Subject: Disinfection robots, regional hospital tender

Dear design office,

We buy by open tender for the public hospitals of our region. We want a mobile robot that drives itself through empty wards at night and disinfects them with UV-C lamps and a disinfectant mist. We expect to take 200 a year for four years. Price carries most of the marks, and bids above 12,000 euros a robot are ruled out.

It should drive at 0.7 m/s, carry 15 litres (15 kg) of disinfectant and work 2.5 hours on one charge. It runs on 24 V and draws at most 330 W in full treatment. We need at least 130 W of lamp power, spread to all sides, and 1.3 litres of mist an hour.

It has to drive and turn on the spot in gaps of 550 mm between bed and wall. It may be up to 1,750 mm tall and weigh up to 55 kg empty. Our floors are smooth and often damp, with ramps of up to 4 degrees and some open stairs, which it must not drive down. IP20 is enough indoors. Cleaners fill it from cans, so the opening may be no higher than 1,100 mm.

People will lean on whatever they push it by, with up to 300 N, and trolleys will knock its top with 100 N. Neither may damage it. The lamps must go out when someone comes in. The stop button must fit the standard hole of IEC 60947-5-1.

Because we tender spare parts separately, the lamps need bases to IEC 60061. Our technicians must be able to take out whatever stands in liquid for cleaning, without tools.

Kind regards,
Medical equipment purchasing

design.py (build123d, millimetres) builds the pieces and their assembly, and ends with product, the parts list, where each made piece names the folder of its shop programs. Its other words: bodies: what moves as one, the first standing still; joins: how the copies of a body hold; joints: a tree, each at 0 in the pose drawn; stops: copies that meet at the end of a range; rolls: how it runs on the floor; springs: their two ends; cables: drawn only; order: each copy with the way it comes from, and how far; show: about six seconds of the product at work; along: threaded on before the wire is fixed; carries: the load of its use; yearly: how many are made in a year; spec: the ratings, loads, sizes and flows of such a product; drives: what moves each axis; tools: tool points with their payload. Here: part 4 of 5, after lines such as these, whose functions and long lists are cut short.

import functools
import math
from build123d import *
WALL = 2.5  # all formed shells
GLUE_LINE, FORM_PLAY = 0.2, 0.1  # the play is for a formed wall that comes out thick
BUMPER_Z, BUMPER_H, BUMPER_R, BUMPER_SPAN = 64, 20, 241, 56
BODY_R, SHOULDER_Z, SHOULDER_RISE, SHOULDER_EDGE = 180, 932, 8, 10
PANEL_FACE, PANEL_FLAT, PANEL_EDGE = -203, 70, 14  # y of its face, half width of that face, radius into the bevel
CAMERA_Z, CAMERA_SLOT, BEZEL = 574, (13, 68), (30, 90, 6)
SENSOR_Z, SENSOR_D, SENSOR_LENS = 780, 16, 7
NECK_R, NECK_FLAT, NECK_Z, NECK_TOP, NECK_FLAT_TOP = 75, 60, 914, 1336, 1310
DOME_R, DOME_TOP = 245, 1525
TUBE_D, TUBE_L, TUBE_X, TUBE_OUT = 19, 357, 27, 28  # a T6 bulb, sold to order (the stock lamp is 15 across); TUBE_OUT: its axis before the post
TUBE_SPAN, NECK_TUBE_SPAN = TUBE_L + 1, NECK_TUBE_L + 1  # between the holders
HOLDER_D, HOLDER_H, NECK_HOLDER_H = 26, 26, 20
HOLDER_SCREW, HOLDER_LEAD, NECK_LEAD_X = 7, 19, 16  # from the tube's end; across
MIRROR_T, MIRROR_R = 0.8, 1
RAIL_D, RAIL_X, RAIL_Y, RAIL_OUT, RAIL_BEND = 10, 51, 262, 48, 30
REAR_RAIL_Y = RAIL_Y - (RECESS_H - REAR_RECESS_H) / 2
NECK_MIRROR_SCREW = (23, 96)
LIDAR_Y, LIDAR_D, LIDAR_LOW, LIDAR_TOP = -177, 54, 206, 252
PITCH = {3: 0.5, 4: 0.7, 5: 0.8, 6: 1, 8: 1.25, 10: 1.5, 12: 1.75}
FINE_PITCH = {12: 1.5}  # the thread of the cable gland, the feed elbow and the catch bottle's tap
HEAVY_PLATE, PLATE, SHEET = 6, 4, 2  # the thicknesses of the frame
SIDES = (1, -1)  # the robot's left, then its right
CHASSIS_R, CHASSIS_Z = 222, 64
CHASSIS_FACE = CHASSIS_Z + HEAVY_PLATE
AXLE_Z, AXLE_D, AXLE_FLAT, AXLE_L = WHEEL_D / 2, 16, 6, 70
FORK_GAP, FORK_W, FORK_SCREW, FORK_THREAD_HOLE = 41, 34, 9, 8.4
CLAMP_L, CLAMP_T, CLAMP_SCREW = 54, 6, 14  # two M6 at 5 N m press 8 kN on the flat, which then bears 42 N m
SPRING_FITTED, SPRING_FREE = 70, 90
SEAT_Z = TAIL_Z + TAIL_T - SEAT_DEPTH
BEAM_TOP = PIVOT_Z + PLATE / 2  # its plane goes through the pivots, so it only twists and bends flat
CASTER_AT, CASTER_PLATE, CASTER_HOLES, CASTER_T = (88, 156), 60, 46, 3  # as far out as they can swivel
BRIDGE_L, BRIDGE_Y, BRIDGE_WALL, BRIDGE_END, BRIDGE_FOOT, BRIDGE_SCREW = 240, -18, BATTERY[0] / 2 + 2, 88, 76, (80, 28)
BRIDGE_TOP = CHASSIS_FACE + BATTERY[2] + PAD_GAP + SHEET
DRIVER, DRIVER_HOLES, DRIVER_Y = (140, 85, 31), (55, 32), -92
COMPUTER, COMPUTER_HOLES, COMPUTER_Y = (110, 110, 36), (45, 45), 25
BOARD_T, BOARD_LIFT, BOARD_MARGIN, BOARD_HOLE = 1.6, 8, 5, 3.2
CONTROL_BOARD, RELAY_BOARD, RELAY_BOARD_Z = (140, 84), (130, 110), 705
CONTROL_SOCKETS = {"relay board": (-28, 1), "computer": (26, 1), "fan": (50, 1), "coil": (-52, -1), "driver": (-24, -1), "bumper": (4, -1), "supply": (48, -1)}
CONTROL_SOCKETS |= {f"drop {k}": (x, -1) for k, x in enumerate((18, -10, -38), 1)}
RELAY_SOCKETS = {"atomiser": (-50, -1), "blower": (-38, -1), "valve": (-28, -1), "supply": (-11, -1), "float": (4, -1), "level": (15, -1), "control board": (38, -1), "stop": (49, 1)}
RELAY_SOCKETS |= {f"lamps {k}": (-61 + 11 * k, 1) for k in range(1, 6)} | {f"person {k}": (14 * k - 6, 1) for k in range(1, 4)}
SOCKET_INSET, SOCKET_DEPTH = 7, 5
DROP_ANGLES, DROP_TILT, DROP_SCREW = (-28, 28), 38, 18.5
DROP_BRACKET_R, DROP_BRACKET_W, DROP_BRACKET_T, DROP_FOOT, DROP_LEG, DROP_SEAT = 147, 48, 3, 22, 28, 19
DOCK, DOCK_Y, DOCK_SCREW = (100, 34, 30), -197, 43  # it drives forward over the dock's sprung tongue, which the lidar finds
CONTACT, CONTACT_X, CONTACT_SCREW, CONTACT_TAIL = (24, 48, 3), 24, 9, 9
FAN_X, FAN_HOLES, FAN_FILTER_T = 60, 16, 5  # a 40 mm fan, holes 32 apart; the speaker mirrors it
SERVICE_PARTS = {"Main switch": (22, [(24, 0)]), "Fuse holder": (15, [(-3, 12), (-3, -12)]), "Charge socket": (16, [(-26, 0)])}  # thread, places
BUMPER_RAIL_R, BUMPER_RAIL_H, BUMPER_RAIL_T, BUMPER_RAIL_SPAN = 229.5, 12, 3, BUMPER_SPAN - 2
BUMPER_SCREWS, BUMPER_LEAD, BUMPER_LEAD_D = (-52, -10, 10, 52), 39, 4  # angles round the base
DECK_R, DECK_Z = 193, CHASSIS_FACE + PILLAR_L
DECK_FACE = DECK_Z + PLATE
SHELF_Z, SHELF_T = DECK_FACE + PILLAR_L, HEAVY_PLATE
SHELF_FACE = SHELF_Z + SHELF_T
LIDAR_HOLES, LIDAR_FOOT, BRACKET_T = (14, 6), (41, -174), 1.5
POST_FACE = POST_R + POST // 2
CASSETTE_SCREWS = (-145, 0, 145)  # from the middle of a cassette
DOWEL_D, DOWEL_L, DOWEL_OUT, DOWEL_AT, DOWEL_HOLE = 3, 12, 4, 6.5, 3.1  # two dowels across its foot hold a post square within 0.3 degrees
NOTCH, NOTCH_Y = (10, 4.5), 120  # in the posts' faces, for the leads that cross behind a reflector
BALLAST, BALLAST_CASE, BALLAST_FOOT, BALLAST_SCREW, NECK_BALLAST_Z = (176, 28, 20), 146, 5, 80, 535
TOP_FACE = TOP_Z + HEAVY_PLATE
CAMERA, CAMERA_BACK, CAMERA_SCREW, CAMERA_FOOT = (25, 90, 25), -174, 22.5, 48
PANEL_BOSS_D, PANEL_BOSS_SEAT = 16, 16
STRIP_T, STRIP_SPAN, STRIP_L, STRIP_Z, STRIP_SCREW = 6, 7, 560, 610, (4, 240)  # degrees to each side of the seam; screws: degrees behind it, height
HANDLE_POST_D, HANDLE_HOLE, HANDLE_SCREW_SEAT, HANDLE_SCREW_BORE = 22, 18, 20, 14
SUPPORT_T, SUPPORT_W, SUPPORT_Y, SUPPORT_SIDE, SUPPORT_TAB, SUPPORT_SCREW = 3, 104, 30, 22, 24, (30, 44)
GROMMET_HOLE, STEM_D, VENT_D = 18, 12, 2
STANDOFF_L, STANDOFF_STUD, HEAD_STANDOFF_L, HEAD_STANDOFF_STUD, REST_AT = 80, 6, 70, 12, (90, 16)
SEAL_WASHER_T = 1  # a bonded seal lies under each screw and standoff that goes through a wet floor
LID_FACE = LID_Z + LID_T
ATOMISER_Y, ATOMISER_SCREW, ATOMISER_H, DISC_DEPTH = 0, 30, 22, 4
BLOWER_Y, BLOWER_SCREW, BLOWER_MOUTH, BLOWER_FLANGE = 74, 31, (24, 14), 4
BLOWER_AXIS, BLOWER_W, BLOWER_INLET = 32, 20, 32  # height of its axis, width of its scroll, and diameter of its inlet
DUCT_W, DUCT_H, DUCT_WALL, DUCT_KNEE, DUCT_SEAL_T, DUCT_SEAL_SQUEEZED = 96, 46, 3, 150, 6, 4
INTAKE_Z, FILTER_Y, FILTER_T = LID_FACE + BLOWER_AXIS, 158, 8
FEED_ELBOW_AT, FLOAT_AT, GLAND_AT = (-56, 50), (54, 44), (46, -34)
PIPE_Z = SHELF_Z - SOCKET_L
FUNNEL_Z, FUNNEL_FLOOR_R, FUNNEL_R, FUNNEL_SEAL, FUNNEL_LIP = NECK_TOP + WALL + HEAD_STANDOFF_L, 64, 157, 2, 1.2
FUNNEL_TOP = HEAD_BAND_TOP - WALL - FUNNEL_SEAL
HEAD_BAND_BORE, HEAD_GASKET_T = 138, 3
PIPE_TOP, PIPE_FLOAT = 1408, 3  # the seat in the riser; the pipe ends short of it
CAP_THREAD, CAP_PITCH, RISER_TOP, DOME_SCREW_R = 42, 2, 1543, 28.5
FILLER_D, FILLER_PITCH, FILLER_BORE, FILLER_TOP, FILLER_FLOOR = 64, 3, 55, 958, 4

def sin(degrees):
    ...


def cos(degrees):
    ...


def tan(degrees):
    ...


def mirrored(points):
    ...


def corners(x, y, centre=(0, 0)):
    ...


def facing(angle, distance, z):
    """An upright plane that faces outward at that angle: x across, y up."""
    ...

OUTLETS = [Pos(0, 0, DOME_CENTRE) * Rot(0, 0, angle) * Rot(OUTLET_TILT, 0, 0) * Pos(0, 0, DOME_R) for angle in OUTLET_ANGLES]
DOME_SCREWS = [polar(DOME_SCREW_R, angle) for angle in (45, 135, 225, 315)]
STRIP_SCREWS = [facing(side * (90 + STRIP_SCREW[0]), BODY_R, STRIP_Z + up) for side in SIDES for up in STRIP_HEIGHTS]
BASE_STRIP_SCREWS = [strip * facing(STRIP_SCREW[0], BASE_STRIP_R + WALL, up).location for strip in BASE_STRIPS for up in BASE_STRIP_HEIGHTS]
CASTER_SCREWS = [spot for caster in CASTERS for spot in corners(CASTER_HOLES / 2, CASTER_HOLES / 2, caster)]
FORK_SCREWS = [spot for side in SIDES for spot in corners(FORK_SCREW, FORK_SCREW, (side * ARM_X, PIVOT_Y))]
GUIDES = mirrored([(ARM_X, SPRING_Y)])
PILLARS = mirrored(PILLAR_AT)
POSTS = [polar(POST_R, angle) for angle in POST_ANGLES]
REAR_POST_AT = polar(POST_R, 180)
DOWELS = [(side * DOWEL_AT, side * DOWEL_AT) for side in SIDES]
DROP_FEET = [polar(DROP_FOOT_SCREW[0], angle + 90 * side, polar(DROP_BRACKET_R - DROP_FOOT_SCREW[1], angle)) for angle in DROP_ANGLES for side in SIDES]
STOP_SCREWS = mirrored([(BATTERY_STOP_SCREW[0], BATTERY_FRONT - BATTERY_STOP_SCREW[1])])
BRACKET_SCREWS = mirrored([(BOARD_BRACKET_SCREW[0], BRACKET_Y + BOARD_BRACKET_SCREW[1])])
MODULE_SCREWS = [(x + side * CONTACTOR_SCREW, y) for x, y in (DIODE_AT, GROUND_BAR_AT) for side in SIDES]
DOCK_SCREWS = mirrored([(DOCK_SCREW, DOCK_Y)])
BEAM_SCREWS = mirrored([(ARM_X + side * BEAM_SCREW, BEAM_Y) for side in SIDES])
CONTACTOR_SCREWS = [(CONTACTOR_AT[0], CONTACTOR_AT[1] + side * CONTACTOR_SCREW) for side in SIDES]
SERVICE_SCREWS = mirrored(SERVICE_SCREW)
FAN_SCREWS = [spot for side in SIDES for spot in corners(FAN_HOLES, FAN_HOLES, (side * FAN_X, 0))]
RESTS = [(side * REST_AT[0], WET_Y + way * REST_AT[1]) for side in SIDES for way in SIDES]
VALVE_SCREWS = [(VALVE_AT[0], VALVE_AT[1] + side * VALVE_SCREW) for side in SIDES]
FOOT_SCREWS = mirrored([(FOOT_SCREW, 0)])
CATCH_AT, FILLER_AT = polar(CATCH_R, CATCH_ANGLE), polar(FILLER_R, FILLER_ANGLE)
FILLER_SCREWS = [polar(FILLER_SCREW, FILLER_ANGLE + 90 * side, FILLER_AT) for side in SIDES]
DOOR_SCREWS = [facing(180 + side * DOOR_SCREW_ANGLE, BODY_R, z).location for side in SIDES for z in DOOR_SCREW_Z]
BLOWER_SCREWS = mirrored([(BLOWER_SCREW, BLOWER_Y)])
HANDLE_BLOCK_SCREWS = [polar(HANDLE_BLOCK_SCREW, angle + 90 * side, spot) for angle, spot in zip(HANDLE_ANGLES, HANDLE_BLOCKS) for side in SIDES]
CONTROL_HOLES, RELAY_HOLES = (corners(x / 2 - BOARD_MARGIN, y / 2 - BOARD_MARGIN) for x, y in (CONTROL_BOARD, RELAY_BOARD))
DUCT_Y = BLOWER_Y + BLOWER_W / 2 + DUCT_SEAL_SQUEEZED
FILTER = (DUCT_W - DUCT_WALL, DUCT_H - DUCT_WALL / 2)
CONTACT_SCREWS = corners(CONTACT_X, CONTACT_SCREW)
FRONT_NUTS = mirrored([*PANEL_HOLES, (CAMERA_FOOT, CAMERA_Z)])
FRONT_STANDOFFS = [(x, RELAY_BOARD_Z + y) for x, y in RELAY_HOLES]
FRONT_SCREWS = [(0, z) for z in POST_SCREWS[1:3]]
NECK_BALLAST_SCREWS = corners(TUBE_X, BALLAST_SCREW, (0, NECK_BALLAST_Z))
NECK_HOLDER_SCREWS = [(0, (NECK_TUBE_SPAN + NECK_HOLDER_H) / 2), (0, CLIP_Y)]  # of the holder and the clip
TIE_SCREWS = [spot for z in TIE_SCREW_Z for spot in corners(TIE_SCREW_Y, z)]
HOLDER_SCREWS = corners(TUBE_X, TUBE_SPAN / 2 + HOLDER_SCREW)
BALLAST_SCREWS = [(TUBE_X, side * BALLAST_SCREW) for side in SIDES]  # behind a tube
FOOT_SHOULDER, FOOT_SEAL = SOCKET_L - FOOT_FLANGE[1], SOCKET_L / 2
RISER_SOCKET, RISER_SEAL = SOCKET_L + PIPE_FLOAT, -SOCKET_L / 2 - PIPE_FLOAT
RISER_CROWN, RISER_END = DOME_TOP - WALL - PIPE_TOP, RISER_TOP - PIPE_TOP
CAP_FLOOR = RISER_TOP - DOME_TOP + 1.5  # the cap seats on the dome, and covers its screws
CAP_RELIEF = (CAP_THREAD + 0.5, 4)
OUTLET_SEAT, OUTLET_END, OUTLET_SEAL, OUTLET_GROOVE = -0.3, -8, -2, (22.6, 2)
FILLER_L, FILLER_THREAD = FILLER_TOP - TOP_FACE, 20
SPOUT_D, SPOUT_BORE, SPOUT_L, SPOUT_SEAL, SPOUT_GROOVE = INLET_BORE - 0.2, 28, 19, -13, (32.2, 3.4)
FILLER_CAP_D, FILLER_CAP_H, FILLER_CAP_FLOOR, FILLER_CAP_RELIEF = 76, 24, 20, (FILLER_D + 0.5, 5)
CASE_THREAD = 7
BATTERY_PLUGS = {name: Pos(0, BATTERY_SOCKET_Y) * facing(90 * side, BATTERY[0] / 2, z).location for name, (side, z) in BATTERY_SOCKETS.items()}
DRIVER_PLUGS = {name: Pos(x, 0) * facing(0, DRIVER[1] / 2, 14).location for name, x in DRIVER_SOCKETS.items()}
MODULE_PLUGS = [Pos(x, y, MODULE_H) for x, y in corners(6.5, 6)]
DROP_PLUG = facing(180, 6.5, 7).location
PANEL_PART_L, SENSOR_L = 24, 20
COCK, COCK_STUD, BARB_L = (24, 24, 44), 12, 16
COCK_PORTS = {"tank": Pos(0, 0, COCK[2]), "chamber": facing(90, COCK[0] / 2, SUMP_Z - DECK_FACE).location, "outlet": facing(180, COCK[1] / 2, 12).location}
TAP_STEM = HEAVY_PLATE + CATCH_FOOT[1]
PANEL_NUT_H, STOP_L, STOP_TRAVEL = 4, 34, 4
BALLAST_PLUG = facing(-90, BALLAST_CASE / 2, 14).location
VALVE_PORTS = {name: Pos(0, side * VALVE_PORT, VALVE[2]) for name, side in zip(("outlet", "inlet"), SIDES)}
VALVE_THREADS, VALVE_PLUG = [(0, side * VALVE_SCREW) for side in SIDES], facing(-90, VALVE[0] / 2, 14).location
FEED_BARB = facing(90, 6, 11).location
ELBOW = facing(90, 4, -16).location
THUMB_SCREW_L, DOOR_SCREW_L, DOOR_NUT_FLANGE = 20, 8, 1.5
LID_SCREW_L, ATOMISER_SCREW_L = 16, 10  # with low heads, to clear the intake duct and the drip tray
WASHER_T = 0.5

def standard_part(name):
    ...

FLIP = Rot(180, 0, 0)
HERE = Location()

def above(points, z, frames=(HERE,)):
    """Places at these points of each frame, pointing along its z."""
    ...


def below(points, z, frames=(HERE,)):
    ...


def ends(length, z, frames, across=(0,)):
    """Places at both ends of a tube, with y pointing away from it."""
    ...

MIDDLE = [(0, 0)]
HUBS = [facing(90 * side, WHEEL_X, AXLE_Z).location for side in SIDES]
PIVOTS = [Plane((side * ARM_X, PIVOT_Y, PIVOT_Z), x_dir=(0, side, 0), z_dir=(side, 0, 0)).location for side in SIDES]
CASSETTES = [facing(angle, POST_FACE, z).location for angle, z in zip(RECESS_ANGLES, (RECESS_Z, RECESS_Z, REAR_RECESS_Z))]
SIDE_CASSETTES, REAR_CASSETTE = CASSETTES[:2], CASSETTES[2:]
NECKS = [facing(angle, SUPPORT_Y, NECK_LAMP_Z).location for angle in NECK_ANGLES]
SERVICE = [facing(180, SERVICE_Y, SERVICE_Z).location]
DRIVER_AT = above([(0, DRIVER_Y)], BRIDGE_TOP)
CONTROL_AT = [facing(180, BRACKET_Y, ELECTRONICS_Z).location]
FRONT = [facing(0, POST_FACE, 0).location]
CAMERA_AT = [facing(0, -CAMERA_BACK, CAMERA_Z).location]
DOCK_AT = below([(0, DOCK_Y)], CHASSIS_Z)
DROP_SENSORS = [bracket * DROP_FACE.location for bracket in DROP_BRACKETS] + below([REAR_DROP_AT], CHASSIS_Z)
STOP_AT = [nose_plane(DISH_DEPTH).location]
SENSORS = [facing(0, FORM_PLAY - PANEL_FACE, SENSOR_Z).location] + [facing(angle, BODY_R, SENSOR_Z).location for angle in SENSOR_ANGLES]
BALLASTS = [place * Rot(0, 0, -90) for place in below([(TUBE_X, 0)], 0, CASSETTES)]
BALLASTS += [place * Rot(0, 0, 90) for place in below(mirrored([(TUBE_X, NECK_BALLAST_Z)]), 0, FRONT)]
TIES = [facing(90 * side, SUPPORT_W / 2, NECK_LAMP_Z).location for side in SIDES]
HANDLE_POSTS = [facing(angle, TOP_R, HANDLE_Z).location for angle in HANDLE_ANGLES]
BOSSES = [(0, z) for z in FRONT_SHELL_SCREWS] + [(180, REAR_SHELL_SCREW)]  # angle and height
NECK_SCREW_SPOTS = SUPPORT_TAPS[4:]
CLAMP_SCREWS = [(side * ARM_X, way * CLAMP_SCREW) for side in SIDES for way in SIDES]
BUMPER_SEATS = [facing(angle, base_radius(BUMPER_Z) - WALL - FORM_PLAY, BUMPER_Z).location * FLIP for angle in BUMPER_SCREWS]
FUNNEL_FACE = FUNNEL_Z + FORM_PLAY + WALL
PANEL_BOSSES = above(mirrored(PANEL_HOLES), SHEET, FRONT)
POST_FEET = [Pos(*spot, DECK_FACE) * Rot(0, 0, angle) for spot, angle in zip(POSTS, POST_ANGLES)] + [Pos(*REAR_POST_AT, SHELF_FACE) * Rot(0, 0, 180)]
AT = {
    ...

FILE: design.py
    "Head gasket": above(MIDDLE, FUNNEL_TOP - (HEAD_GASKET_T - FUNNEL_SEAL - FORM_PLAY) / 2),
    "Head band": [HERE],
    "Head dome": [HERE],
    "Outlet": OUTLETS,
    "Top cap": above(MIDDLE, DOME_TOP),
    "Rear shell": [HERE],
    "Door nut": above(MIDDLE, -WALL - 0.07, DOOR_SCREWS),  # on the round wall its flange bears with its rim
    "Door": [HERE],
    "Door screw": above(MIDDLE, FORM_PLAY + WALL, DOOR_SCREWS),
    "Intake duct": above(MIDDLE, INTAKE_Z),
    "Intake filter": [facing(180, FILTER_Y, INTAKE_Z + (DUCT_H - FILTER[1]) / 2).location],
    "Duct seal": [facing(180, DUCT_Y - (DUCT_SEAL_T + DUCT_SEAL_SQUEEZED) / 2, INTAKE_Z).location],
    "Front shell": [HERE],
    "Shell boss": [facing(angle, POST_FACE, z).location for angle, z in BOSSES],
    "Seam strip": [Pos(0, 0, STRIP_Z) * Rot(0, 0, 90 * side) * Rot(0, 90 - 90 * side, 0) for side in SIDES],
    "Stop switch": STOP_AT,
    "Stop button": STOP_AT,
    "Stop switch nut": below(MIDDLE, -WALL, STOP_AT),
    "Person sensor": SENSORS,
    "Person sensor nut": below(MIDDLE, -WALL - FORM_PLAY, SENSORS[:1]) + below(MIDDLE, -WALL - 0.37, SENSORS[1:]),  # on the round wall a nut bears with its corners
    "Grey panel": [HERE],
    "Camera bezel": [facing(0, FORM_PLAY - PANEL_FACE, CAMERA_Z).location],
    "Upper panel boss": [PANEL_BOSSES[0], PANEL_BOSSES[1] * Rot(0, 0, 180)],
    "Left panel boss": PANEL_BOSSES[2:3],
    "Right panel boss": PANEL_BOSSES[3:],
    "Body reflector": SIDE_CASSETTES,
    "Rear reflector": REAR_CASSETTE,
    "Reflector end": ends(TUBE_SPAN, MIRROR_T, SIDE_CASSETTES),
    "Lamp holder": ends(TUBE_SPAN, 2 * MIRROR_T, SIDE_CASSETTES, (TUBE_X, -TUBE_X)) + ends(TUBE_SPAN, MIRROR_T, REAR_CASSETTE, (TUBE_X, -TUBE_X)),
    "Rail": ends(2 * RAIL_Y, MIRROR_T, SIDE_CASSETTES) + ends(2 * REAR_RAIL_Y, MIRROR_T, REAR_CASSETTE),
    "Body tube": above(mirrored([(TUBE_X, 0)]), TUBE_OUT, SIDE_CASSETTES) + above(mirrored([(TUBE_X, 0)]), TUBE_OUT - MIRROR_T, REAR_CASSETTE),
}

# The standard parts: size and places. Screws in metal are bought with a locking patch, which isn't drawn
STANDARD = {
    "Caster screw": ("ISO7380 M6x8", below(CASTER_SCREWS, CHASSIS_Z - CASTER_T)),
    "Clamp screw": ("ISO4762 M6x20", above(CLAMP_SCREWS, AXLE_Z + AXLE_FLAT + CLAMP_T)),
    "Pivot nut": ("ISO10511 M8", below(MIDDLE, -FORK_GAP / 2 - PLATE, PIVOTS)),
    "Fork screw": ("ISO4762 M4x10", above(FORK_SCREWS, CHASSIS_FACE)),
    "Beam screw": ("ISO7380 M5x16", below(BEAM_SCREWS, BEAM_TOP - PLATE)),
    "Guide screw": ("ISO7380 M5x16", below(GUIDES, CHASSIS_Z) + above(GUIDES, SEAT_Z + SPRING_FITTED + PLATE)),
    "Battery stop screw": ("ISO7380 M5x6", above(STOP_SCREWS, CHASSIS_FACE + SHEET)),
    "Bridge screw": ("ISO7380 M4x8", above(corners(*BRIDGE_SCREW) + BRACKET_SCREWS, CHASSIS_FACE + SHEET)),
    "Driver screw": ("ISO7380 M4x8", below(corners(*DRIVER_HOLES), -SHEET, DRIVER_AT)),
    "Computer screw": ("ISO7380 M4x8", below(corners(*COMPUTER_HOLES, (0, COMPUTER_Y)), BRIDGE_TOP - SHEET)),
    "Board standoff": ("STANDOFF M3x8", above(CONTROL_HOLES, 0, CONTROL_AT) + above(FRONT_STANDOFFS, 0, FRONT)),
    "Board screw": ("ISO7380 M3x6", above(CONTROL_HOLES, BOARD_LIFT + BOARD_T, CONTROL_AT) + above(FRONT_STANDOFFS, BOARD_LIFT + BOARD_T, FRONT)),
    "Contactor screw": ("ISO7380 M4x8", above(CONTACTOR_SCREWS + MODULE_SCREWS, CHASSIS_FACE + 3)),
    "Drop sensor screw": ("ISO7380 M3x6", above(mirrored([(DROP_SCREW, 0)]), 1.5, DROP_SENSORS)),
    "Drop bracket screw": ("ISO7380 M4x8", above(DROP_FEET, DECK_FACE + DROP_BRACKET_T)),
    "Fan screw": ("ISO7380 M3x12", above(FAN_SCREWS[:4], FAN_FILTER_T, SERVICE)),
    "Speaker screw": ("ISO7380 M3x8", above(FAN_SCREWS[4:], 0, SERVICE)),
    "Service panel nut": ("CLINCH M4", above(SERVICE_SCREWS, CHASSIS_FACE + SHEET)),
    "Service panel screw": ("ISO7380 M4x10", below(SERVICE_SCREWS, CHASSIS_Z)),
    "Dock screw": ("ISO10642 M4x35", below(DOCK_SCREWS, CHASSIS_Z - DOCK[2])),
    "Contact screw": ("ISO10642 M3x12", above(CONTACT_SCREWS, DOCK[2] + CONTACT[2], DOCK_AT)),
    "Pillar screw": ("ISO4762 M8x20", below(PILLARS, CHASSIS_Z)),
    "Shelf screw": ("ISO10642 M8x20", above(PILLARS, SHELF_FACE)),
    "Pillar stud": ("ROD M8x35", above(PILLARS, DECK_Z + (PLATE + 35) / 2)),
    "Bumper washer": ("ISO7089 M3", BUMPER_SEATS),
    "Bumper screw": ("ISO7380 M3x6", above(MIDDLE, WASHER_T, BUMPER_SEATS)),
    "Lidar screw": ("ISO7380 M3x6", above(corners(*LIDAR_HOLES, (0, LIDAR_Y)), LIDAR_TOP + BRACKET_T)),
    "Lidar bracket screw": ("ISO7380 M4x6", above(mirrored([LIDAR_FOOT]), DECK_FACE + BRACKET_T)),
    "Post screw": ("ISO7380 M6x16", below(POSTS, DECK_Z) + below([REAR_POST_AT], SHELF_Z)),
    "Post dowel": (f"ISO2338 {DOWEL_D}x{DOWEL_L}", above(DOWELS, -DOWEL_OUT, POST_FEET)),
    "Standoff screw": ("ISO7380 M4x16", below(RESTS, DECK_Z)),
    "Valve screw": ("ISO7380 M4x10", below(VALVE_SCREWS, DECK_Z)),
    "Foot screw": ("ISO7380 M4x10", below(FOOT_SCREWS, PIPE_Z + FOOT_SHOULDER)),
    "Top screw": ("ISO10642 M6x16", above([*POSTS, REAR_POST_AT], TOP_FACE)),
    "Ballast screw": ("ISO7380 M4x6", above(BALLAST_SCREWS, MIRROR_T, CASSETTES) + above(NECK_BALLAST_SCREWS, SHEET, FRONT)),
    "Blower screw": ("ISO7380 M4x12", above(BLOWER_SCREWS, LID_FACE + BLOWER_FLANGE)),
    "Gland": ("GLAND M12", above([GLAND_AT], LID_FACE)),
    "Pipe seal": ("ORING 50x2.5", above(MIDDLE, PIPE_Z + FOOT_SEAL) + above(MIDDLE, PIPE_TOP + RISER_SEAL)),
    "Filler screw": ("ISO7380 M4x10", above(FILLER_SCREWS, TOP_FACE + FILLER_FLOOR + SEAL_WASHER_T)),
    "Spout seal": ("ORING 32x2.5", above([FILLER_AT], TOP_FACE + SPOUT_SEAL)),
    "Handle block screw": ("ISO4762 M6x16", above(HANDLE_BLOCK_SCREWS, TOP_FACE)),
    "Handle screw": ("ISO4762 M8x40", above(MIDDLE, HANDLE_SCREW_SEAT, HANDLE_POSTS)),
    "Front plate nut": ("CLINCH M4", below(FRONT_NUTS, 0, FRONT)),
    "Front plate screw": ("ISO7380 M4x12", above(FRONT_SCREWS, SHEET, FRONT)),
    "Camera screw": ("ISO7380 M3x6", below([(0, side * CAMERA_SCREW) for side in SIDES], -BRACKET_T, CAMERA_AT)),
    "Camera bracket screw": ("ISO7380 M4x6", above(FRONT_NUTS[4:], SHEET + BRACKET_T, FRONT)),
    "Support nut": ("CLINCH M6", below(corners(*SUPPORT_SCREW), NECK_TOP - FORM_PLAY - SUPPORT_T)),
    "Support screw": ("ISO7380 M5x10", above(corners(*SUPPORT_SCREW), TOP_FACE + SUPPORT_T)),
    "Tie screw": ("ISO7380 M4x6", above(TIE_SCREWS, SHEET, TIES)),
    "Twin holder screw": ("ISO7380 M4x8", below(NECK_HOLDER_SCREWS, 0, NECKS)),
    "Neck reflector screw": ("ISO7380 M3x5", above(corners(*NECK_MIRROR_SCREW), MIRROR_T, NECKS)),
    "Neck screw": ("ISO7380 M3x35", above(NECK_SCREW_SPOTS, NECK_FLAT - SUPPORT_Y, NECKS)),
    "Funnel screw": ("ISO7380 M6x12", above(corners(*SUPPORT_SCREW), FUNNEL_FACE + SEAL_WASHER_T)),
    "Outlet seal": ("ORING 22x1.5", above(MIDDLE, OUTLET_SEAL, OUTLETS)),
    "Dome screw": ("ISO7380 M4x12", above(DOME_SCREWS, DOME_TOP)),
    "Shell screw": ("ISO4762 M4x50", [facing(angle, BODY_R, z).location for angle, z in BOSSES]),
    "Seam screw": ("ISO7380 M3x10", [plane.location for plane in STRIP_SCREWS] + BASE_STRIP_SCREWS),
    "Panel screw": ("ISO4762 M4x20", above(MIDDLE, PANEL_BOSS_SEAT, PANEL_BOSSES)),
    "Holder screw": ("ISO7380 M4x8", below(HOLDER_SCREWS, 0, CASSETTES)),
    "Rail screw": ("ISO7380 M5x8", below(corners(RAIL_X, RAIL_Y), 0, SIDE_CASSETTES) + below(corners(RAIL_X, REAR_RAIL_Y), 0, REAR_CASSETTE)),
    "Cassette screw": ("ISO7380 M4x10", above([(0, up) for up in CASSETTE_SCREWS], MIRROR_T, CASSETTES)),
}
AT.update({name: places for name, (_, places) in STANDARD.items()})


def copies(name, piece=None):
    piece = piece or standard_part(STANDARD[name][0])
    return [place * piece for place in AT[name]]

# ---------------------------------------------------------------- cables and hoses, all
# Rails:
#   battery, 24 V (21 to 29.4), 30 A: pack -> main fuse -> main switch; the pack's minus goes to the ground bar, the return of all rails
#   logic, 24 V, 3 A: main switch at RUN -> fuse on the control board -> computer, fan and stop loop; there also 5 V 3 A and 3.3 V 0.5 A
#   drives, 24 V, 20 A: contactor -> drive fuse -> motor driver
#   lamps, 24 V, 10 A: contactor -> fuse and two relays in series on the relay board -> five ballasts; there also 5 V 0.1 A for sensors and gates
#   mist, 24 V, 7.5 A: contactor -> fuse on the relay board -> atomiser, blower and feed valve
#   charge, 29.4 V, 20 A: dock contacts or charge socket -> a diode for each and a 25 A fuse -> the pack's charge port; no current comes back to the contacts
# Loads and inputs:
#   hub motors, 6 A rated and 15 A peak each: the driver's two channels; one cable has the phases, Hall sensors, encoder and brake
#   hub brakes, 0.3 A each: the driver's brake outputs; they fall in when the contactor drops. The main switch at PUSH feeds only the driver's release input
#   motor driver: CAN from the control board; the touch edge also goes straight to its quick-stop input
#   stop button: both contacts in series with the contactor's coil, by way of the relay board, so it cuts drives, lamps and mist; the computer stays on
#   contactor coil and fan: low-side switches on the control board; three drop sensors: its inputs
#   touch edge: four wires; a current through both of its strips holds the input high, so a touch, a broken wire or an open plug stops the drives
#   lidar and depth camera: USB from the computer; speaker: the computer's amplifier, which also calls out a full tank
#   three person sensors: their contacts in series feed both lamp relays, so a person, a dead sensor or a loose plug puts the lamps out; they stay out until restarted. CLEAR reports the same chain to the control board, which then stops the drives
#   float switch: its reeds gate valve and atomiser on the relay board, and a loose plug stops both; level sensor: an analogue input, by way of that board
#   the catch bottle's float switch: in series with the feed valve's coils, so a filling bottle shuts the tank whatever the board does
#   atomiser, blower and feed valve: low-side switches on the relay board, with 5 V on their gates
#   tubes: a ballast on the back of each cassette, with a two-core lead to each holder; a ballast and one four-core lead for each neck lamp
#   coil, fan, blower and valve are pulsed down to 24 V when the pack is full
# Whatever rides on a cover, a cassette or the chamber is unplugged, and its lead has a loop that lets that piece come a hand's width away first.
# The chamber's three plugs lie in their loops behind the door.
# The leads are tied to bridge, pillars and posts every 100, and the hoses go over their barbs under spring clips; ties, clips and plugs aren't drawn
RED, DARK, SIGNAL, LAMP_LEAD, HOSE = "red rubber", "black rubber", "grey rubber", "white rubber", "clear"
BEND, WIRE_D = 3.4, 1.3  # the bend radius in diameters; a single wire of 0.25 mm2


def toward(point, way):
    return Plane(point, z_dir=way).location


def pair(name, place, ends, gap):
    return {f"{name} {end}": place * Pos(side * gap / 2, 0) for end, side in zip(ends, SIDES)}


def behind_panel(name, k=0):
    return AT[name][k] * Pos(0, 0, -PANEL_PART_L) * FLIP


def plugged(place):
    return place * Pos(0, 0, -SOCKET_DEPTH)


def barbed(place):
    return place * Pos(0, 0, BARB_L)


# Where the cables end: each place's z is the way out.
POLES = ("+", "-")
ENDS = {
    **{f"battery {name}": plugged(AT["Battery"][0] * place) for name, place in BATTERY_PLUGS.items()},
    **{f"diode {name}": plugged(AT["Charge diode"][0] * place) for name, place in zip(("socket", "battery", "dock +", "dock -"), MODULE_PLUGS)},
    **{f"ground {name}": plugged(AT["Ground bar"][0] * place) for name, place in zip(("battery", "drives", "logic", "loads"), MODULE_PLUGS)},
    **pair("main fuse", behind_panel("Fuse holder") * Rot(0, 0, 90), ("out", "in"), 8),
    **pair("drive fuse", behind_panel("Fuse holder", 1) * Rot(0, 0, 90), ("out", "in"), 8),
    **{f"switch {name}": behind_panel("Main switch") * Pos(spot) for name, spot in (("in", (7, 0)), ("out", (-3, 6)), ("logic", (0, -7)), ("release", (-7, -3)))},
    "charge socket": behind_panel("Charge socket"),
    **{f"dock {pole}": place * Pos(0, -DOCK[1] / 2 - 10) * FLIP for pole, place in zip(POLES, AT["Dock contact"])},
    "contactor in": AT["Contactor"][0] * Pos(-7, 0, 54),
    "contactor out": AT["Contactor"][0] * Pos(7, 0, 54),
    "contactor loads": AT["Contactor"][0] * toward((7, 3, 50), (0, 1, 0)),
    "contactor coil": AT["Contactor"][0] * toward((-13, 0, 30), (-1, 0, 0)),
    **{f"driver {name}": plugged(DRIVER_AT[0] * place) for name, place in DRIVER_PLUGS.items()},
    **{f"{hand} motor": hub * Pos(0, 0, 12 - AXLE_L) * FLIP for hand, hub in zip(("left", "right"), HUBS)},
    **{f"computer {name}": AT["Computer"][0] * toward((x, COMPUTER[1] / 2 - 5, 16), (0, 1, 0)) for name, x in (("lidar", 23.5), ("camera", 16.5), ("supply", -23.5), ("speaker", -16.5))},
    **{f"control {name}": AT["Control board"][0] * Pos(x, edge * (CONTROL_BOARD[1] / 2 - SOCKET_INSET), BOARD_T) for name, (x, edge) in CONTROL_SOCKETS.items()},
    **{f"relay {name}": AT["Relay board"][0] * toward((x, edge * (RELAY_BOARD[1] / 2 - 10), BOARD_T + 3), (0, edge, 0)) for name, (x, edge) in RELAY_SOCKETS.items()},
    **{f"drop sensor {k}": plugged(place * DROP_PLUG) for k, place in enumerate(DROP_SENSORS, 1)},
    "touch edge": facing(BUMPER_LEAD, BUMPER_RAIL_R + BUMPER_RAIL_T, BUMPER_Z).location * FLIP,
    "fan": AT["Fan"][0] * Pos(0, 0, 10),
    "speaker": AT["Speaker"][0] * Pos(0, 0, 20),
    "lidar": Pos(0, LIDAR_Y) * facing(135, LIDAR_D / 2, LIDAR_TOP - 6).location,
    "camera": CAMERA_AT[0] * Pos(0, -38) * FLIP,
    "stop switch": plugged(STOP_AT[0] * Pos(0, 0, -STOP_L) * FLIP),
    **{f"person sensor {k}": plugged(place * Pos(0, 0, -SENSOR_L) * FLIP) for k, place in enumerate(SENSORS, 1)},
    **{f"ballast {k} feed": plugged(place * BALLAST_PLUG) for k, place in enumerate(BALLASTS, 1)},
    **{f"ballast {k} {name}": place * toward((x * BALLAST_CASE / 2, y, 7.5), (x, 0, 0)) for k, place in enumerate(BALLASTS, 1) for name, x, y in [
        ("a", 1, 9), ("b", 1, -9), ("c", -1, -9), ("d", -1, 9),
    ]},
    **{f"holder {k}": place * Pos(0, HOLDER_LEAD, -4) * FLIP for k, place in enumerate(AT["Lamp holder"], 1)},
    **{f"twin holder {k}": place * Pos(NECK_LEAD_X, NECK_HOLDER_H / 2, -3) * FLIP for k, place in enumerate(AT["Twin holder"], 1)},
    "atomiser": AT["Atomiser"][0] * Pos(29, -29, ATOMISER_H),
    "blower": AT["Blower"][0] * toward((25, 0, BLOWER_AXIS), (1, 0, 0)),
    **pair("valve", plugged(AT["Feed valve"][0] * VALVE_PLUG), POLES, 3),
    **{f"valve {name}": barbed(AT["Feed valve"][0] * place) for name, place in VALVE_PORTS.items()},
    "feed elbow": barbed(AT["Feed elbow"][0] * FEED_BARB),
    "float": AT["Float switch"][0] * Pos(0, 0, 10),
    **pair("catch float", AT["Float switch"][1] * Pos(0, 0, 10), ("in", "out"), 3),
    "level sensor": AT["Level sensor"][0] * Pos(0, 0, -22) * FLIP,
    **{name: barbed(place * ELBOW) for name, place in zip(("strainer", "drain spigot"), AT["Feed strainer"] + AT["Drain spigot"])},
    **{name: barbed(place * Pos(0, 0, 4)) for name, place in zip(("chamber spigot", "catch spigot"), AT["Chamber spigot"])},
    **{f"cock {name}": barbed(AT["Drain cock"][0] * place) for name, place in COCK_PORTS.items()},
    "tray drain": AT["Tray drain"][0] * Pos(0, 0, -26) * FLIP,
}
ENDS |= pair("control supply", ENDS["control supply"], POLES, 5) | {f"relay supply {pole}": Pos(side * 3.6, 0) * ENDS["relay supply"] for pole, side in zip(POLES, (-1, 1))}
ENDS |= {f"relay valve {pole}": Pos(side * 1.25, 0) * ENDS["relay valve"] for pole, side in zip(POLES, (-1, 1))}


def cable(d, finish, start, end, first, *way, body="frame"):
    """Runs straight out of one end for the first length, round each corner of the way, and straight into the other end for the last length.

    Its start and its first bend move with the body.
    """
    *way, last = way
    points = [ENDS[start].position, (ENDS[start] * Pos(0, 0, first)).position, *map(Vector, way), (ENDS[end] * Pos(0, 0, last)).position, ENDS[end].position]
    ways = [(b - a).normalized() for a, b in zip(points, points[1:])]
    through = [(points[0], ways[0])]
    for corner, a, b in zip(points[1:], ways, ways[1:]):
        angle = a.get_angle(b)
        if angle > 0.5:
            inward, count = (b - a * a.dot(b)).normalized(), math.ceil(angle / 46)
            centre = corner + (inward - a * tan(angle / 2)) * BEND * d
            for turn in (angle * k / count for k in range(count + 1)):
                through.append((centre + (a * sin(turn) - inward * cos(turn)) * BEND * d, a * cos(turn) + inward * sin(turn)))
    through.append((points[-1], ways[-1]))
    rows = [[body if k < 4 else "frame", [round(v, 2) for v in point], [round(v, 4) for v in heading]] for k, (point, heading) in enumerate(through)]
    return {"d": d, "finish": finish, "through": rows}


def wires(bundle, *finishes):
    """Single wires that run together along the way of a cable."""
    ways, across = [[] for _ in finishes], Plane((0, 0, 0), z_dir=bundle["through"][0][2]).x_dir
    for body, point, heading in bundle["through"]:
        across = (across - Vector(heading) * across.dot(Vector(heading))).normalized()
        for k, way in enumerate(ways):
            spot = Vector(point) + across.rotate(Axis((0, 0, 0), heading), 360 * k / len(ways)) * (bundle["d"] - WIRE_D) / 2
            way.append([body, [round(v, 2) for v in spot], heading])
    return [{"d": WIRE_D, "finish": finish, "through": way} for way, finish in zip(ways, finishes)]


def behind(k, across, up, depth):
    """A point behind the k-th lamp cassette."""
    return tuple((CASSETTES[k] * Pos(across, up, -depth)).position)


def lamp_leads(k):
    """Two run straight to their holders; two cross through the post's notches."""
    leads = []
    for n, (outlet, side, up) in enumerate((("a", 1, 1), ("b", -1, 1), ("c", -1, -1), ("d", 1, -1)), 1):
        crossing = [behind(k, x, up * NOTCH_Y, NOTCH[1] / 2) for x in (TUBE_X - 9, -TUBE_X)] * (side < 0)
        leads.append(cable(3, LAMP_LEAD, f"ballast {k + 1} {outlet}", f"holder {4 * k + n}", 22, *crossing, behind(k, side * TUBE_X, up * 170, 15), 12.6))
    return leads


CABLES = [
    # hoses
    cable(9, HOSE, "tray drain", "catch spigot", 32, 18),
    cable(11, HOSE, "drain spigot", "cock tank", 61.4, 10),
    cable(9, HOSE, "chamber spigot", "cock chamber", 24.4, 4),
    cable(6, HOSE, "strainer", "valve inlet", 28.7, 40),
    cable(6, HOSE, "feed elbow", "valve outlet", 40, 30),
    # battery, charging and drives
    cable(5, RED, "battery +", "main fuse in", 50, (95, 145, 136), 19),
    cable(5, RED, "main fuse out", "switch in", 27, (-35, 133, 148), 6),
    cable(5, RED, "switch out", "contactor in", 34, (88, 130, 142), 20),
    cable(5, RED, "contactor out", "drive fuse in", 43, (18, 140, 167), 24),
    cable(5, RED, "drive fuse out", "driver +", 26, (75, 138, 178), (75, -152, 188), 23),
    cable(5, DARK, "battery -", "ground battery", 79, 45),
    cable(5, DARK, "ground drives", "driver -", 65, 28),
    cable(3, RED, "switch release", "driver release", 13, (-90, 151, 161), (-73, -145, 161), 16),
    *[cable(7, DARK, f"{hand} motor", f"driver {hand}", 48, (74 * side, -182, AXLE_Z), (74 * side, -182, 178), 13, body=f"{hand} arm") for hand, side in zip(("left", "right"), SIDES)],
    cable(7, DARK, "charge socket", "diode socket", 26, (79, 138, 148), (75, -124, 148), 63),
    cable(4, RED, "dock +", "diode dock +", 16, (69, -89, 50), (102, -89, 104), 19),
    cable(4, DARK, "dock -", "diode dock -", 21, (83, -95, 55), (83, -95, 104), 19),
    cable(7, DARK, "diode battery", "battery charge", 38, 13),
    # control board and computer
    cable(3, RED, "switch logic", "control supply +", 34, 16),
    cable(3, DARK, "ground logic", "control supply -", 16, (-106, -112, 101), (-97, 139, 101), 24),
    cable(5, DARK, "control computer", "computer supply", 22, (-24, 137, 202), 9),
    cable(4, SIGNAL, "control driver", "driver CAN", 19, (75, 134, 102), (75, -152, 102), (75, -152, 171), 22),
    *wires(cable(3, SIGNAL, "control coil", "contactor coil", 18, 4), RED, DARK),
    *wires(cable(3, SIGNAL, "fan", "control fan", 4, 7), RED, DARK),
    *wires(cable(3, SIGNAL, "speaker", "computer speaker", 14, 77), RED, DARK),
    *wires(cable(3.2, SIGNAL, "touch edge", "control bumper", 17, (140, -147, 137), (76, -147, 137), (76, 130, 137), 16), RED, RED, DARK, DARK),
    cable(4, DARK, "lidar", "computer lidar", 36, (130, -98, 246), (126, 47, 246), (126, 80, 192), 21),
    cable(4, DARK, "camera", "computer camera", 28, (24, -146, 289), (143, -75, 289), (143, 115, 209), 40),
    cable(3, SIGNAL, "drop sensor 1", "control drop 1", 20, (-108, -105, 270), (-150, -60, 255), (-135, 45, 255), (-135, 45, 209), (-95, 71, 190), (-85, 135, 105), 22),
    cable(3, SIGNAL, "drop sensor 2", "control drop 2", 21, (154, -60, 252), (148, 42, 252), (95, 62, 205), (80, 150, 106), 35),
    cable(3, SIGNAL, "drop sensor 3", "control drop 3", 41, (0, 162, 88), 47),
    # relay board
    cable(4, RED, "contactor loads", "relay supply +", 16, (138, 133, 191), (138, -105, 316), 344),
    cable(4, DARK, "ground loads", "relay supply -", 95, (-152, 47, 180), (-146, 47, 269), (-140, -105, 265), (-25, -172, 420), 68),
    cable(6, SIGNAL, "control relay board", "relay control board", 31, (131, 145, 189), (131, 61, 189), (131, 61, 277), (131, -122, 277), 383),
    cable(4, SIGNAL, "stop switch", "relay stop", 16, (40, -144, 841), (23, -144, 785), 28),
    cable(3, SIGNAL, "person sensor 1", "relay person 1", 17, (0, -171, 733), (0, -193, 733), (8, -193, 766), 16),
    cable(3, SIGNAL, "person sensor 2", "relay person 2", 16, (129, 74, 743), (129, 1, 743), (129, 1, 869), (129, -123, 869), (22, -123, 869), 28),
    cable(3, SIGNAL, "person sensor 3", "relay person 3", 13, (-135, 38, 731), (-135, -2, 871), (-130, -122, 871), 121),
    cable(5, DARK, "atomiser", "relay atomiser", 15, (46, -34, 322), (46, -34, 385), (44, 112, 385), (80, 112, 385), (74, -100, 385), (-50, -105, 385), 259),
    *wires(cable(3, SIGNAL, "blower", "relay blower", 30, (55, 124, 374), (80, 124, 374), (74, -108, 370), (-38, -112, 370), 288), RED, DARK),
    *wires(cable(3, SIGNAL, "float", "relay float", 16, (54, 118, 362), (78, 118, 362), (72, -70, 362), (28, -146, 362), 108), RED, DARK, SIGNAL),
    cable(WIRE_D, RED, "valve +", "relay valve +", 14, (-132, -40, 294), (-132, -90, 294), (-60, -130, 294), 310),
    cable(WIRE_D, DARK, "valve -", "catch float in", 14, (-131, 44, 254), (-131, 50, 215), (-132, 108, 196), 6),
    cable(WIRE_D, DARK, "catch float out", "relay valve -", 6, (-135, 108, 194), (-133, 54, 212), (-133, 54, 291), (-134, -91, 291), (-57, -132, 291), 310),
    cable(3, SIGNAL, "level sensor", "relay level", 13, (34, -151, 377), 158),
    # lamps
    cable(4, DARK, "relay lamps 5", "ballast 1 feed", 7, (24, -152, 865), (129, -120, 865), (129, -3, 865), (123, -3, 422), 70),
    cable(4, DARK, "relay lamps 1", "ballast 2 feed", 19, (-88, -133, 769), (-88, -133, 440), (-88, -86, 440), 43),
    cable(4, DARK, "relay lamps 2", "ballast 3 feed", 115, (-129, -122, 865), (-129, 62, 865), (-129, 62, 495), 79),
    cable(4, DARK, "relay lamps 4", "ballast 4 feed", 23, (27, -137, 773), 98),
    cable(4, DARK, "relay lamps 3", "ballast 5 feed", 20, (-28, -121, 770), 134),
    *[lead for k in range(len(CASSETTES)) for lead in lamp_leads(k)],
    cable(3, LAMP_LEAD, "ballast 4 c", "twin holder 1", 209, (46, -121, 911), (46, -17, 911), (46, -17, 1296), 13),
    cable(3, LAMP_LEAD, "ballast 5 d", "twin holder 2", 211, (-47, -124, 911), (-46, 13, 911), (-46, 13, 1294), 11),
]


# ---------------------------------------------------------------- the product
def named(piece, *numbers):
    return [f"{piece}-{n}" for n in numbers or range(1, len(AT[piece]) + 1)]


def made(name, material, finish, **more):
    return {name: {"folder": name.lower().replace(" ", "_"), "material": material, "finish": finish, **more}}


def bought(name, what, finish, grams, *threads, **more):
    return {name: {"bought": what, "finish": finish, "grams": grams, **({"threads": list(threads)} if threads else {}), **more}}


def male(d, pitch, start, end):
    return {"male": True, "d": d, "pitch": pitch, "from": [0, 0, start], "to": [0, 0, end]}


def female(d, pitch, start, end, spot=(0, 0)):
    return {"male": False, "d": d, "pitch": pitch, "from": [*spot, start], "to": [*spot, end]}


def case_threads(d, spots, depth=CASE_THREAD):
    return [female(d, PITCH[d], 0, depth, spot) for spot in spots]


def standoff_threads(d, length, stud):
    return male(d, PITCH[d], 0, -stud), female(d, PITCH[d], length, length - 2.5 * d)


def nut_of(name, thread, pitch):
    return bought(f"{name} nut", f"panel nut M{thread}x{pitch}", "nickel", 5, female(thread, pitch, 0, PANEL_NUT_H), material="brass C360")


WHITE, GREY, BLACK = "#dfe1e4 paint", "#62666e paint", "black plastic"
STEEL, ALUMINIUM, BAR, MIRROR = "mild steel S235", "aluminium 5052-H32", "aluminium 6061-T6", "stainless steel 304"
HUB = "brushless hub motor 6.5 in 24 V 150 W, direct drive, with Hall sensors, 1024-line encoder, spring-applied holding brake 5 N m, 6003-2RS bearings and solid tyre"
CASTER = "swivel castor 50 mm, nylon wheel with polyurethane tread, ball race, 40 kg"
STOP = "emergency stop switch 22 mm, 40 mm mushroom, latching, pull to release, 2 NC, 24 V 6 A"

PIECES = {
    **made("Base shell", "ABS", WHITE),
    **made("Rear base shell", "ABS", WHITE),
    **made("Front shell", "ABS", WHITE),
    **made("Rear shell", "ABS", WHITE),
    **made("Door", "ABS", WHITE),
    **made("Grey panel", "ABS", GREY),
    **made("Neck shell", "ABS", WHITE),
    **made("Head bowl", "ABS", WHITE),
    **made("Head band", "ABS", "#7b7e88 paint"),
    **made("Head dome", "ABS", WHITE),
    **made("Camera bezel", "PA12", GREY),
    **made("Upper panel boss", "PA12", BLACK),
    **made("Left panel boss", "PA12", BLACK),
    **made("Right panel boss", "PA12", BLACK),
    **made("Shell block", "PA12", "grey plastic"),
    **made("Shell boss", "ABS", "white plastic"),
    **made("Neck boss", "ABS", "white plastic"),
    **made("Seam strip", "ABS", "white plastic"),
    **made("Base seam strip", "ABS", "white plastic"),
    **made("Dark band", "rubber EPDM", "#202226 rubber"),
    **made("Bumper", "rubber EPDM", "#26282c rubber"),
    **made("Bumper rail", ALUMINIUM, "aluminium"),
    **made("Handle", MIRROR, "chrome"),
    **made("Handle plug", MIRROR, "stainless steel"),
    **made("Handle post", MIRROR, "stainless steel"),
    **made("Handle block", BAR, "aluminium"),
    **made("Chassis plate", STEEL, "black paint"),
    **made("Swing arm", BAR, "aluminium"),
    **made("Axle clamp", "structural steel S355", "zinc steel"),
    **made("Pivot fork", STEEL, "zinc steel"),
    **made("Twist beam", "spring steel", "zinc steel"),
    **made("Spring guide", "free-cutting steel 11SMnPb30", "zinc steel"),
    **made("Spring cap", BAR, "aluminium"),
    **made("Spring", "spring steel", "zinc steel"),
    **made("Buffer", "rubber NR", "black rubber"),
    **made("Battery stop", STEEL, "black paint"),
    **made("Board bracket", ALUMINIUM, "aluminium"),
    **made("Foam pad", "foam", "black foam"),
    **made("Electronics bridge", ALUMINIUM, "aluminium"),
    **made("Service panel", STEEL, "dark grey paint"),
    **made("Dock block", "acetal (POM)", BLACK),
    **made("Dock contact", "copper", "nickel"),
    **made("Control board", "FR4", "green plastic"),
    **made("Relay board", "FR4", "green plastic"),
    **made("Pillar", BAR, "aluminium"),
    **made("Deck", ALUMINIUM, "aluminium"),
    **made("Lidar bracket", ALUMINIUM, "aluminium"),
    **made("Drop bracket", ALUMINIUM, "aluminium"),
    **made("Post", BAR, "aluminium"),
    **made("Rear post", BAR, "aluminium"),
    **made("Tank shelf", ALUMINIUM, "aluminium"),
    **made("Top plate", ALUMINIUM, "aluminium"),
    **made("Front plate", ALUMINIUM, "aluminium"),
    **made("Camera bracket", ALUMINIUM, "aluminium"),
    **made("Neck support", ALUMINIUM, "aluminium"),
    **made("Neck tie", ALUMINIUM, "aluminium"),
    **made("Body reflector", MIRROR, "chrome"),
    **made("Rear reflector", MIRROR, "chrome"),
    **made("Reflector end", MIRROR, "chrome"),
    **made("Neck reflector", MIRROR, "chrome"),
    **made("Rail", MIRROR, "chrome"),
    **made("Tank", "HDPE", "#e8e6dc plastic"),
    **made("Drip tray", "PP", "grey plastic"),
    **made("Chamber", "PP", "#e8e6dc plastic"),
    **made("Chamber gasket", "foam", "black foam"),
    **made("Chamber lid", "PP", "#e8e6dc plastic"),
    **made("Hood", "PP", "#e8e6dc plastic"),
    **made("Runner", ALUMINIUM, "aluminium"),
    **made("Pipe foot", "PVC", "grey plastic"),
    **made("Foot gasket", "foam", "black foam"),
    **made("Intake duct", "PA12", BLACK),
    **made("Intake filter", "foam", "dark grey foam"),
    **made("Duct seal", "foam", "black foam"),
    **made("Catch bottle", "PP", "#e8e6dc plastic"),
    **made("Catch lid", "PP", "#e8e6dc plastic"),
    **made("Neck seal", "foam", "#dfe1e4 foam"),
    **made("Neck dam", "foam", "black foam"),
    **made("Mist pipe", "PVC", "grey plastic"),
    **made("Funnel", "PP", "#e8e6dc plastic"),
    **made("Head gasket", "foam", "black foam"),
    **made("Riser", "PP", "#e8e6dc plastic", threads=[male(CAP_THREAD, CAP_PITCH, RISER_END, RISER_CROWN + 5)]),
    **made("Top cap", "PP", "#e6e2d6 plastic", threads=[female(CAP_THREAD, CAP_PITCH, 3, CAP_FLOOR - CAP_RELIEF[1])]),
    **made("Outlet", "PP", "#dde4e0 plastic"),
    **made("Filler neck", "PP", "#e6e2d6 plastic", threads=[male(FILLER_D, FILLER_PITCH, FILLER_L, FILLER_L - FILLER_THREAD)]),
    **made("Filler cap", "PP", "#e6e2d6 plastic", threads=[female(FILLER_D, FILLER_PITCH, 0, FILLER_CAP_FLOOR - FILLER_CAP_RELIEF[1])]),
    **bought("Hub stator", HUB, "steel", 1450, material="steel C45"),
    **bought("Hub rotor", HUB, "black paint", 900, material="aluminium A380"),
    **bought("Hub cover", HUB, "black paint", 150, material="aluminium A380"),
    **bought("Hub brake", HUB, "steel", 250, material="steel C45"),
    **bought("Hub bearing inner", HUB, "steel", 14, material="bearing steel 100Cr6"),
    **bought("Hub bearing outer", HUB, "steel", 25, material="bearing steel 100Cr6"),
    **bought("Tyre", HUB, "black rubber", 400, material="rubber"),
    **bought("Pivot bolt", "shoulder screw ISO 7379 10 x 45 M8", "blackened steel", 41, male(8, PITCH[8], -FORK_GAP - PLATE, -FORK_GAP - PLATE - 13), material="alloy steel 42CrMo4"),
    **bought("Pivot bush", "flanged plain bush 10 x 12 x 10, bore D11 once pressed in", "dark grey plastic", 1, material="PA6"),
    **bought("Caster plate", CASTER, "zinc steel", 120, material=STEEL),
    **bought("Caster fork", CASTER, "zinc steel", 100, material=STEEL),
    **bought("Caster wheel", CASTER, "dark grey plastic", 50, material="PA6"),
    **bought("Battery", "lithium battery pack 24 V 40 Ah, 7S, with protection board (BMS), thermistor and charge port", "#24508c plastic", 7000),
    **bought("Motor driver", "two-channel brushless servo driver 24 V, 15 A a channel, 30 A peak, CAN, with brake outputs, release and quick-stop inputs", "black paint", 430, *case_threads(4, corners(*DRIVER_HOLES))),
    **bought("Computer", "fanless navigation computer 9 to 36 V 15 W, with Wi-Fi, 4G, USB and CAN", "dark grey paint", 600, *case_threads(4, corners(*COMPUTER_HOLES))),
    **bought("Contactor", "DC contactor 50 A, coil 24 V 3 W", BLACK, 120),
    **bought("Charge diode", "ideal diode module, two inputs, 60 V 30 A, with a 25 A fuse", BLACK, 45),
    **bought("Ground bar", "bus bar module, four sockets, 48 V 60 A", BLACK, 45),
    **bought("Drop sensor", "time-of-flight distance sensor 5 V, 20 to 1000 mm, 100 Hz, analogue output to 3 V", BLACK, 4),
    **bought("Fan", "fan 40 x 10, 24 V 1.5 W", BLACK, 16, *case_threads(3, corners(FAN_HOLES, FAN_HOLES))),
    **bought("Fan filter", "fan filter 40 mm, guard with a washable foam pad", BLACK, 4, material="ABS"),
    **bought("Speaker", "speaker 40 mm, 4 ohm 3 W", BLACK, 45, *case_threads(3, corners(FAN_HOLES, FAN_HOLES))),
    **bought("Main switch", "rotary battery switch 22 mm, three positions (off, run, push), 48 V 40 A", BLACK, 40, male(22, 1, 0, -PANEL_PART_L)),
    **bought("Fuse holder", "panel fuse holder 6.3 x 32, 32 V 30 A, with a 30 A main or 20 A drive fuse", BLACK, 18, male(15, 1, 0, -PANEL_PART_L)),
    **bought("Charge socket", "charging socket 16 mm, 2 poles, keyed, 30 V 20 A", "nickel", 18, male(16, 1, 0, -PANEL_PART_L)),
    **bought("Drain cock", "three-way selector cock with off position, PP, for hoses 8 and 6 mm", "white plastic", 35, male(16, 1, 0, -COCK_STUD), material="PP"),
    **{key: value for name, (thread, _) in SERVICE_PARTS.items() for key, value in nut_of(name, thread, 1).items()},
    **nut_of("Drain cock", 16, 1),
    **nut_of("Tray drain", STEM_D, 1),
    **nut_of("Stop switch", 22, 1),
    **nut_of("Person sensor", SENSOR_D, 1),
    **bought("Tape switch", "four-wire fail-safe tape switch 9 x 3, 420 long, 24 V, both ends of each strip led out", "yellow plastic", 20, material="PVC"),
    **bought("Lidar", "2D lidar sensor 54 mm, 5 V 2.5 W, USB", BLACK, 130, *case_threads(3, corners(*LIDAR_HOLES), -CASE_THREAD)),
    **bought("Depth camera", "stereo depth camera 90 x 25 x 25, USB 5 V 2 W", BLACK, 72, *case_threads(3, [(0, side * CAMERA_SCREW) for side in SIDES])),
    **bought("Person sensor", "passive infrared person sensor 16 mm, 5 V, 170 degree lens, 6 m, with a contact that is closed only while it is powered and sees nobody", "#9a9ea4 plastic", 8, male(SENSOR_D, 1, 0, -SENSOR_L)),
    **bought("Stop switch", STOP, BLACK, 35, male(22, 1, 0, -14)),
    **bought("Stop button", STOP, "#8e1626 plastic", 12),
    **bought("Ballast", "electronic ballast 24 V (20 to 30) 40 W for one or two UV-C tubes", "aluminium", 140, *case_threads(4, mirrored([(BALLAST_SCREW, 0)]), BALLAST_FOOT)),
    **bought("Body tube", "UV-C germicidal lamp 19 x 357, G5, 17 W, ozone-free quartz", "#f4fbff plastic", 45, material="glass"),
    **bought("Neck tube", "UV-C germicidal twin-tube lamp 38 x 330, 2G11, 24 W, ozone-free quartz", "#f4fbff plastic", 85, material="glass"),
    **bought("Lamp holder", "G5 lamp holder, ceramic in a chromed shell, 500 V 2 A", "chrome", 35, *case_threads(4, [(0, HOLDER_SCREW)], CASE_THREAD + 1)),
    **bought("Twin holder", "2G11 lamp holder, push-in from the front, ceramic in a chromed shell, 500 V 2 A", "chrome", 50, *case_threads(4, [(0, NECK_HOLDER_H / 2)], CASE_THREAD + 1)),
    **bought("Lamp clip", "lamp support clip for 2G11 twin tubes, stainless spring on a chromed foot", "chrome", 15, *case_threads(4, [(0, 0)], CASE_THREAD + 1), material="stainless steel 301"),
    **bought("Atomiser", "ultrasonic atomiser, 6 discs, 24 V (20 to 30) 90 W, 1.5 l/h, submersible", "stainless steel", 600, *case_threads(4, mirrored([(ATOMISER_SCREW, 0)])), material="stainless steel 316"),
    **bought("Blower", "blower 50 x 20, 24 V 4 W, IP67, with outlet flange", BLACK, 45),
    **bought("Feed valve", "double solenoid valve 24 V 6 W, two seats in series, normally shut, with suppressor diodes, PP and FKM, orifice 2, for hose 4 mm", "white plastic", 160, *case_threads(4, VALVE_THREADS), material="PP"),
    **bought("Feed elbow", "screw-in hose elbow M12x1.5 with sealing lip, PP, for hose 4 mm", "white plastic", 4, male(STEM_D, FINE_PITCH[STEM_D], 0, -10), material="PP"),
    **bought("Catch tap", "banjo drain tap M12x1.5, PP and FKM, for hose 6 mm", "white plastic", 12, male(STEM_D, FINE_PITCH[STEM_D], 0, TAP_STEM), material="PP"),
    **bought("Float switch", "float switch with two reed contacts (closed below the working level, closed above the dry level), PP, 24 V 0.5 A", "white plastic", 12, male(10, PITCH[10], 0, 10), material="PP"),
    **bought("Level sensor", "hydrostatic level sensor 5 V, 0 to 600 mm of water, analogue output to 3 V, polysulphone", "white plastic", 10, material="PPSU"),
    **bought("Grommet", "tank grommet 12 x 18, FKM", "black rubber", 3, material="rubber FKM"),
    **bought("Tank inlet", "weld-in elbow 40 x 2, HDPE", "#e8e6dc plastic", 13, material="HDPE"),
    **bought("Filler seal", "edge grommet 64 x 69 for a wall of 2.5, EPDM", "grey rubber", 9, material="rubber EPDM"),
    **bought("Filler cap seal", "cap gasket 64.7 x 50 x 2, FKM", "black rubber", 5, material="rubber FKM"),
    **bought("Feed strainer", "push-in elbow 12 mm with a 0.2 mm strainer, PP, for hose 4 mm", "white plastic", 4, material="PP"),
    **bought("Chamber spigot", "weld-in hose spigot, PP, for hose 6 mm", "white plastic", 1, material="PP"),
    **bought("Overflow", "weld-in standpipe 14 mm with a duckbill valve, PP and FKM", "white plastic", 5, material="PP"),
    **bought("Drain spigot", "push-in hose elbow 12 mm, PP, for hose 8 mm", "white plastic", 3, material="PP"),
    **bought("Tray drain", "drain fitting M12 with sealing lip, PP, for hose 6 mm", "white plastic", 3, male(STEM_D, 1, 0, -12), material="PP"),
    **bought("Standoff", "hexagon standoff M4 x 80, male and female", "stainless steel", 26, *standoff_threads(4, STANDOFF_L, STANDOFF_STUD), material=MIRROR),
    **bought("Head standoff", "hexagon standoff M6 x 70, male and female", "stainless steel", 47, *standoff_threads(6, HEAD_STANDOFF_L, HEAD_STANDOFF_STUD), material=MIRROR),
    **bought("Thumb screw", "knurled thumb screw DIN 464 M4 x 20", "stainless steel", 10, male(4, PITCH[4], 0, -THUMB_SCREW_L), material="stainless steel 316"),
    **bought("Door screw", "knurled thumb screw DIN 464 M4 x 8", "stainless steel", 9, male(4, PITCH[4], 0, -DOOR_SCREW_L), material="stainless steel 316"),
    **bought("Lid screw", "low knurled thumb screw DIN 653 M4 x 16", "stainless steel", 7, male(4, PITCH[4], 0, -LID_SCREW_L), material="stainless steel 316"),
    **bought("Atomiser screw", "low knurled thumb screw DIN 653 M4 x 10", "stainless steel", 7, male(4, PITCH[4], 0, -ATOMISER_SCREW_L), material="stainless steel 316"),
    **bought("Lid nut", "flanged press-in insert M4 for plastic walls of 2.5", "stainless steel", 1, female(4, PITCH[4], -DOOR_NUT_FLANGE, WALL - 0.1), material="stainless steel 316"),
    **bought("Door nut", "flanged press-in insert M4 for plastic walls of 2.5", "stainless steel", 1, female(4, PITCH[4], -DOOR_NUT_FLANGE, WALL - 0.1), material="stainless steel 316"),
    **bought("Head seal washer", "bonded seal M6, stainless ring with FKM lip", "stainless steel", 0.4, material="stainless steel 316"),
    **bought("Seal washer", "bonded seal M4, stainless ring with FKM lip", "stainless steel", 0.2, material="stainless steel 316"),
    **bought("Large bushing", "nylon snap bushing for a 40 mm hole", BLACK, 3, material="PA6"),
    **bought("Small bushing", "nylon snap bushing for a 19 mm hole", BLACK, 1, material="PA6"),
    **{name: {"bought": size} for name, (size, _) in STANDARD.items()},
}
# what the disinfectant reaches, and the bright heads in the lamp recesses and on the neck
WET_SCREWS = ("Blower screw", "Standoff screw", "Foot screw", "Filler screw", "Funnel screw", "Dome screw")
for name in (*WET_SCREWS, "Neck screw", "Neck reflector screw", "Cassette screw", "Ballast screw", "Seam screw", "Handle screw"):
    PIECES[name] |= {"material": "stainless steel 316", "finish": "stainless steel"}
for name in ("Pipe seal", "Spout seal", "Outlet seal"):
    PIECES[name] |= {"material": "rubber FKM"}


def joined(kind, pieces, hosts):
    """Each copy with its host; fewer hosts are shared out evenly."""
    return [[piece, hosts[k * len(hosts) // len(pieces)], kind] for k, piece in enumerate(pieces)]


BASE_HALVES = named("Base shell") + named("Rear base shell")
JOINS = [
    *joined("press", named("Pivot bush"), named("Swing arm")),
    *joined("glue", named("Buffer", 1, 2), named("Chassis plate")),
    *joined("glue", named("Buffer", 3, 4), named("Spring cap")),
    *joined("press", named("Board standoff", 1, 2, 3, 4), named("Board bracket")),
    *joined("press", named("Front plate nut") + named("Board standoff", 5, 6, 7, 8), named("Front plate")),
    *joined("press", named("Support nut"), named("Neck support")),
    *joined("press", named("Service panel nut"), named("Service panel")),
    *joined("press", named("Large bushing"), named("Deck")),  # all bushings also lock with small fingers
    *joined("press", named("Small bushing", 1, 2), named("Chassis plate")),
    *joined("press", named("Small bushing", 3, 4), named("Top plate")),
    *joined("press", named("Post dowel"), named("Post") + named("Rear post")),
    *joined("press", named("Door nut"), named("Rear shell")),
    *joined("press", named("Lid nut"), named("Chamber")),
    *joined("press", named("Intake filter"), named("Intake duct")),
    *joined("glue", named("Foam pad", 1, 2), named("Electronics bridge")),
    *joined("glue", named("Foam pad", 3, 4, 5, 6), named("Post") + named("Rear post")),
    *joined("glue", named("Foam pad", 7, 8) + named("Neck dam"), named("Top plate")),
    *joined("glue", named("Foam pad", 9), named("Board bracket")),
    *joined("glue", named("Shell block"), BASE_HALVES),
    *joined("glue", named("Base seam strip"), named("Base shell")),
    *joined("glue", named("Dark band"), BASE_HALVES),
    *joined("glue", named("Tape switch") + named("Bumper"), named("Bumper rail")),
    *joined("glue", named("Shell boss", 1, 2) + named("Seam strip"), named("Front shell")),
    *joined("glue", named("Shell boss", 3), named("Rear shell")),
    *joined("glue", named("Neck boss"), named("Neck shell")),
    *joined("glue", named("Neck seal"), named("Neck shell")),
    *joined("glue", named("Intake duct"), named("Door")),
    *joined("glue", named("Duct seal"), named("Intake duct")),
    *joined("glue", named("Foot gasket"), named("Pipe foot")),
    *joined("glue", named("Camera bezel") + named("Upper panel boss") + named("Left panel boss") + named("Right panel boss"), named("Grey panel")),
    *joined("glue", named("Head band"), named("Head dome")),
    *joined("glue", named("Head gasket"), named("Head band")),
    *joined("weld", named("Handle plug") + named("Handle post"), named("Handle")),  # TIG
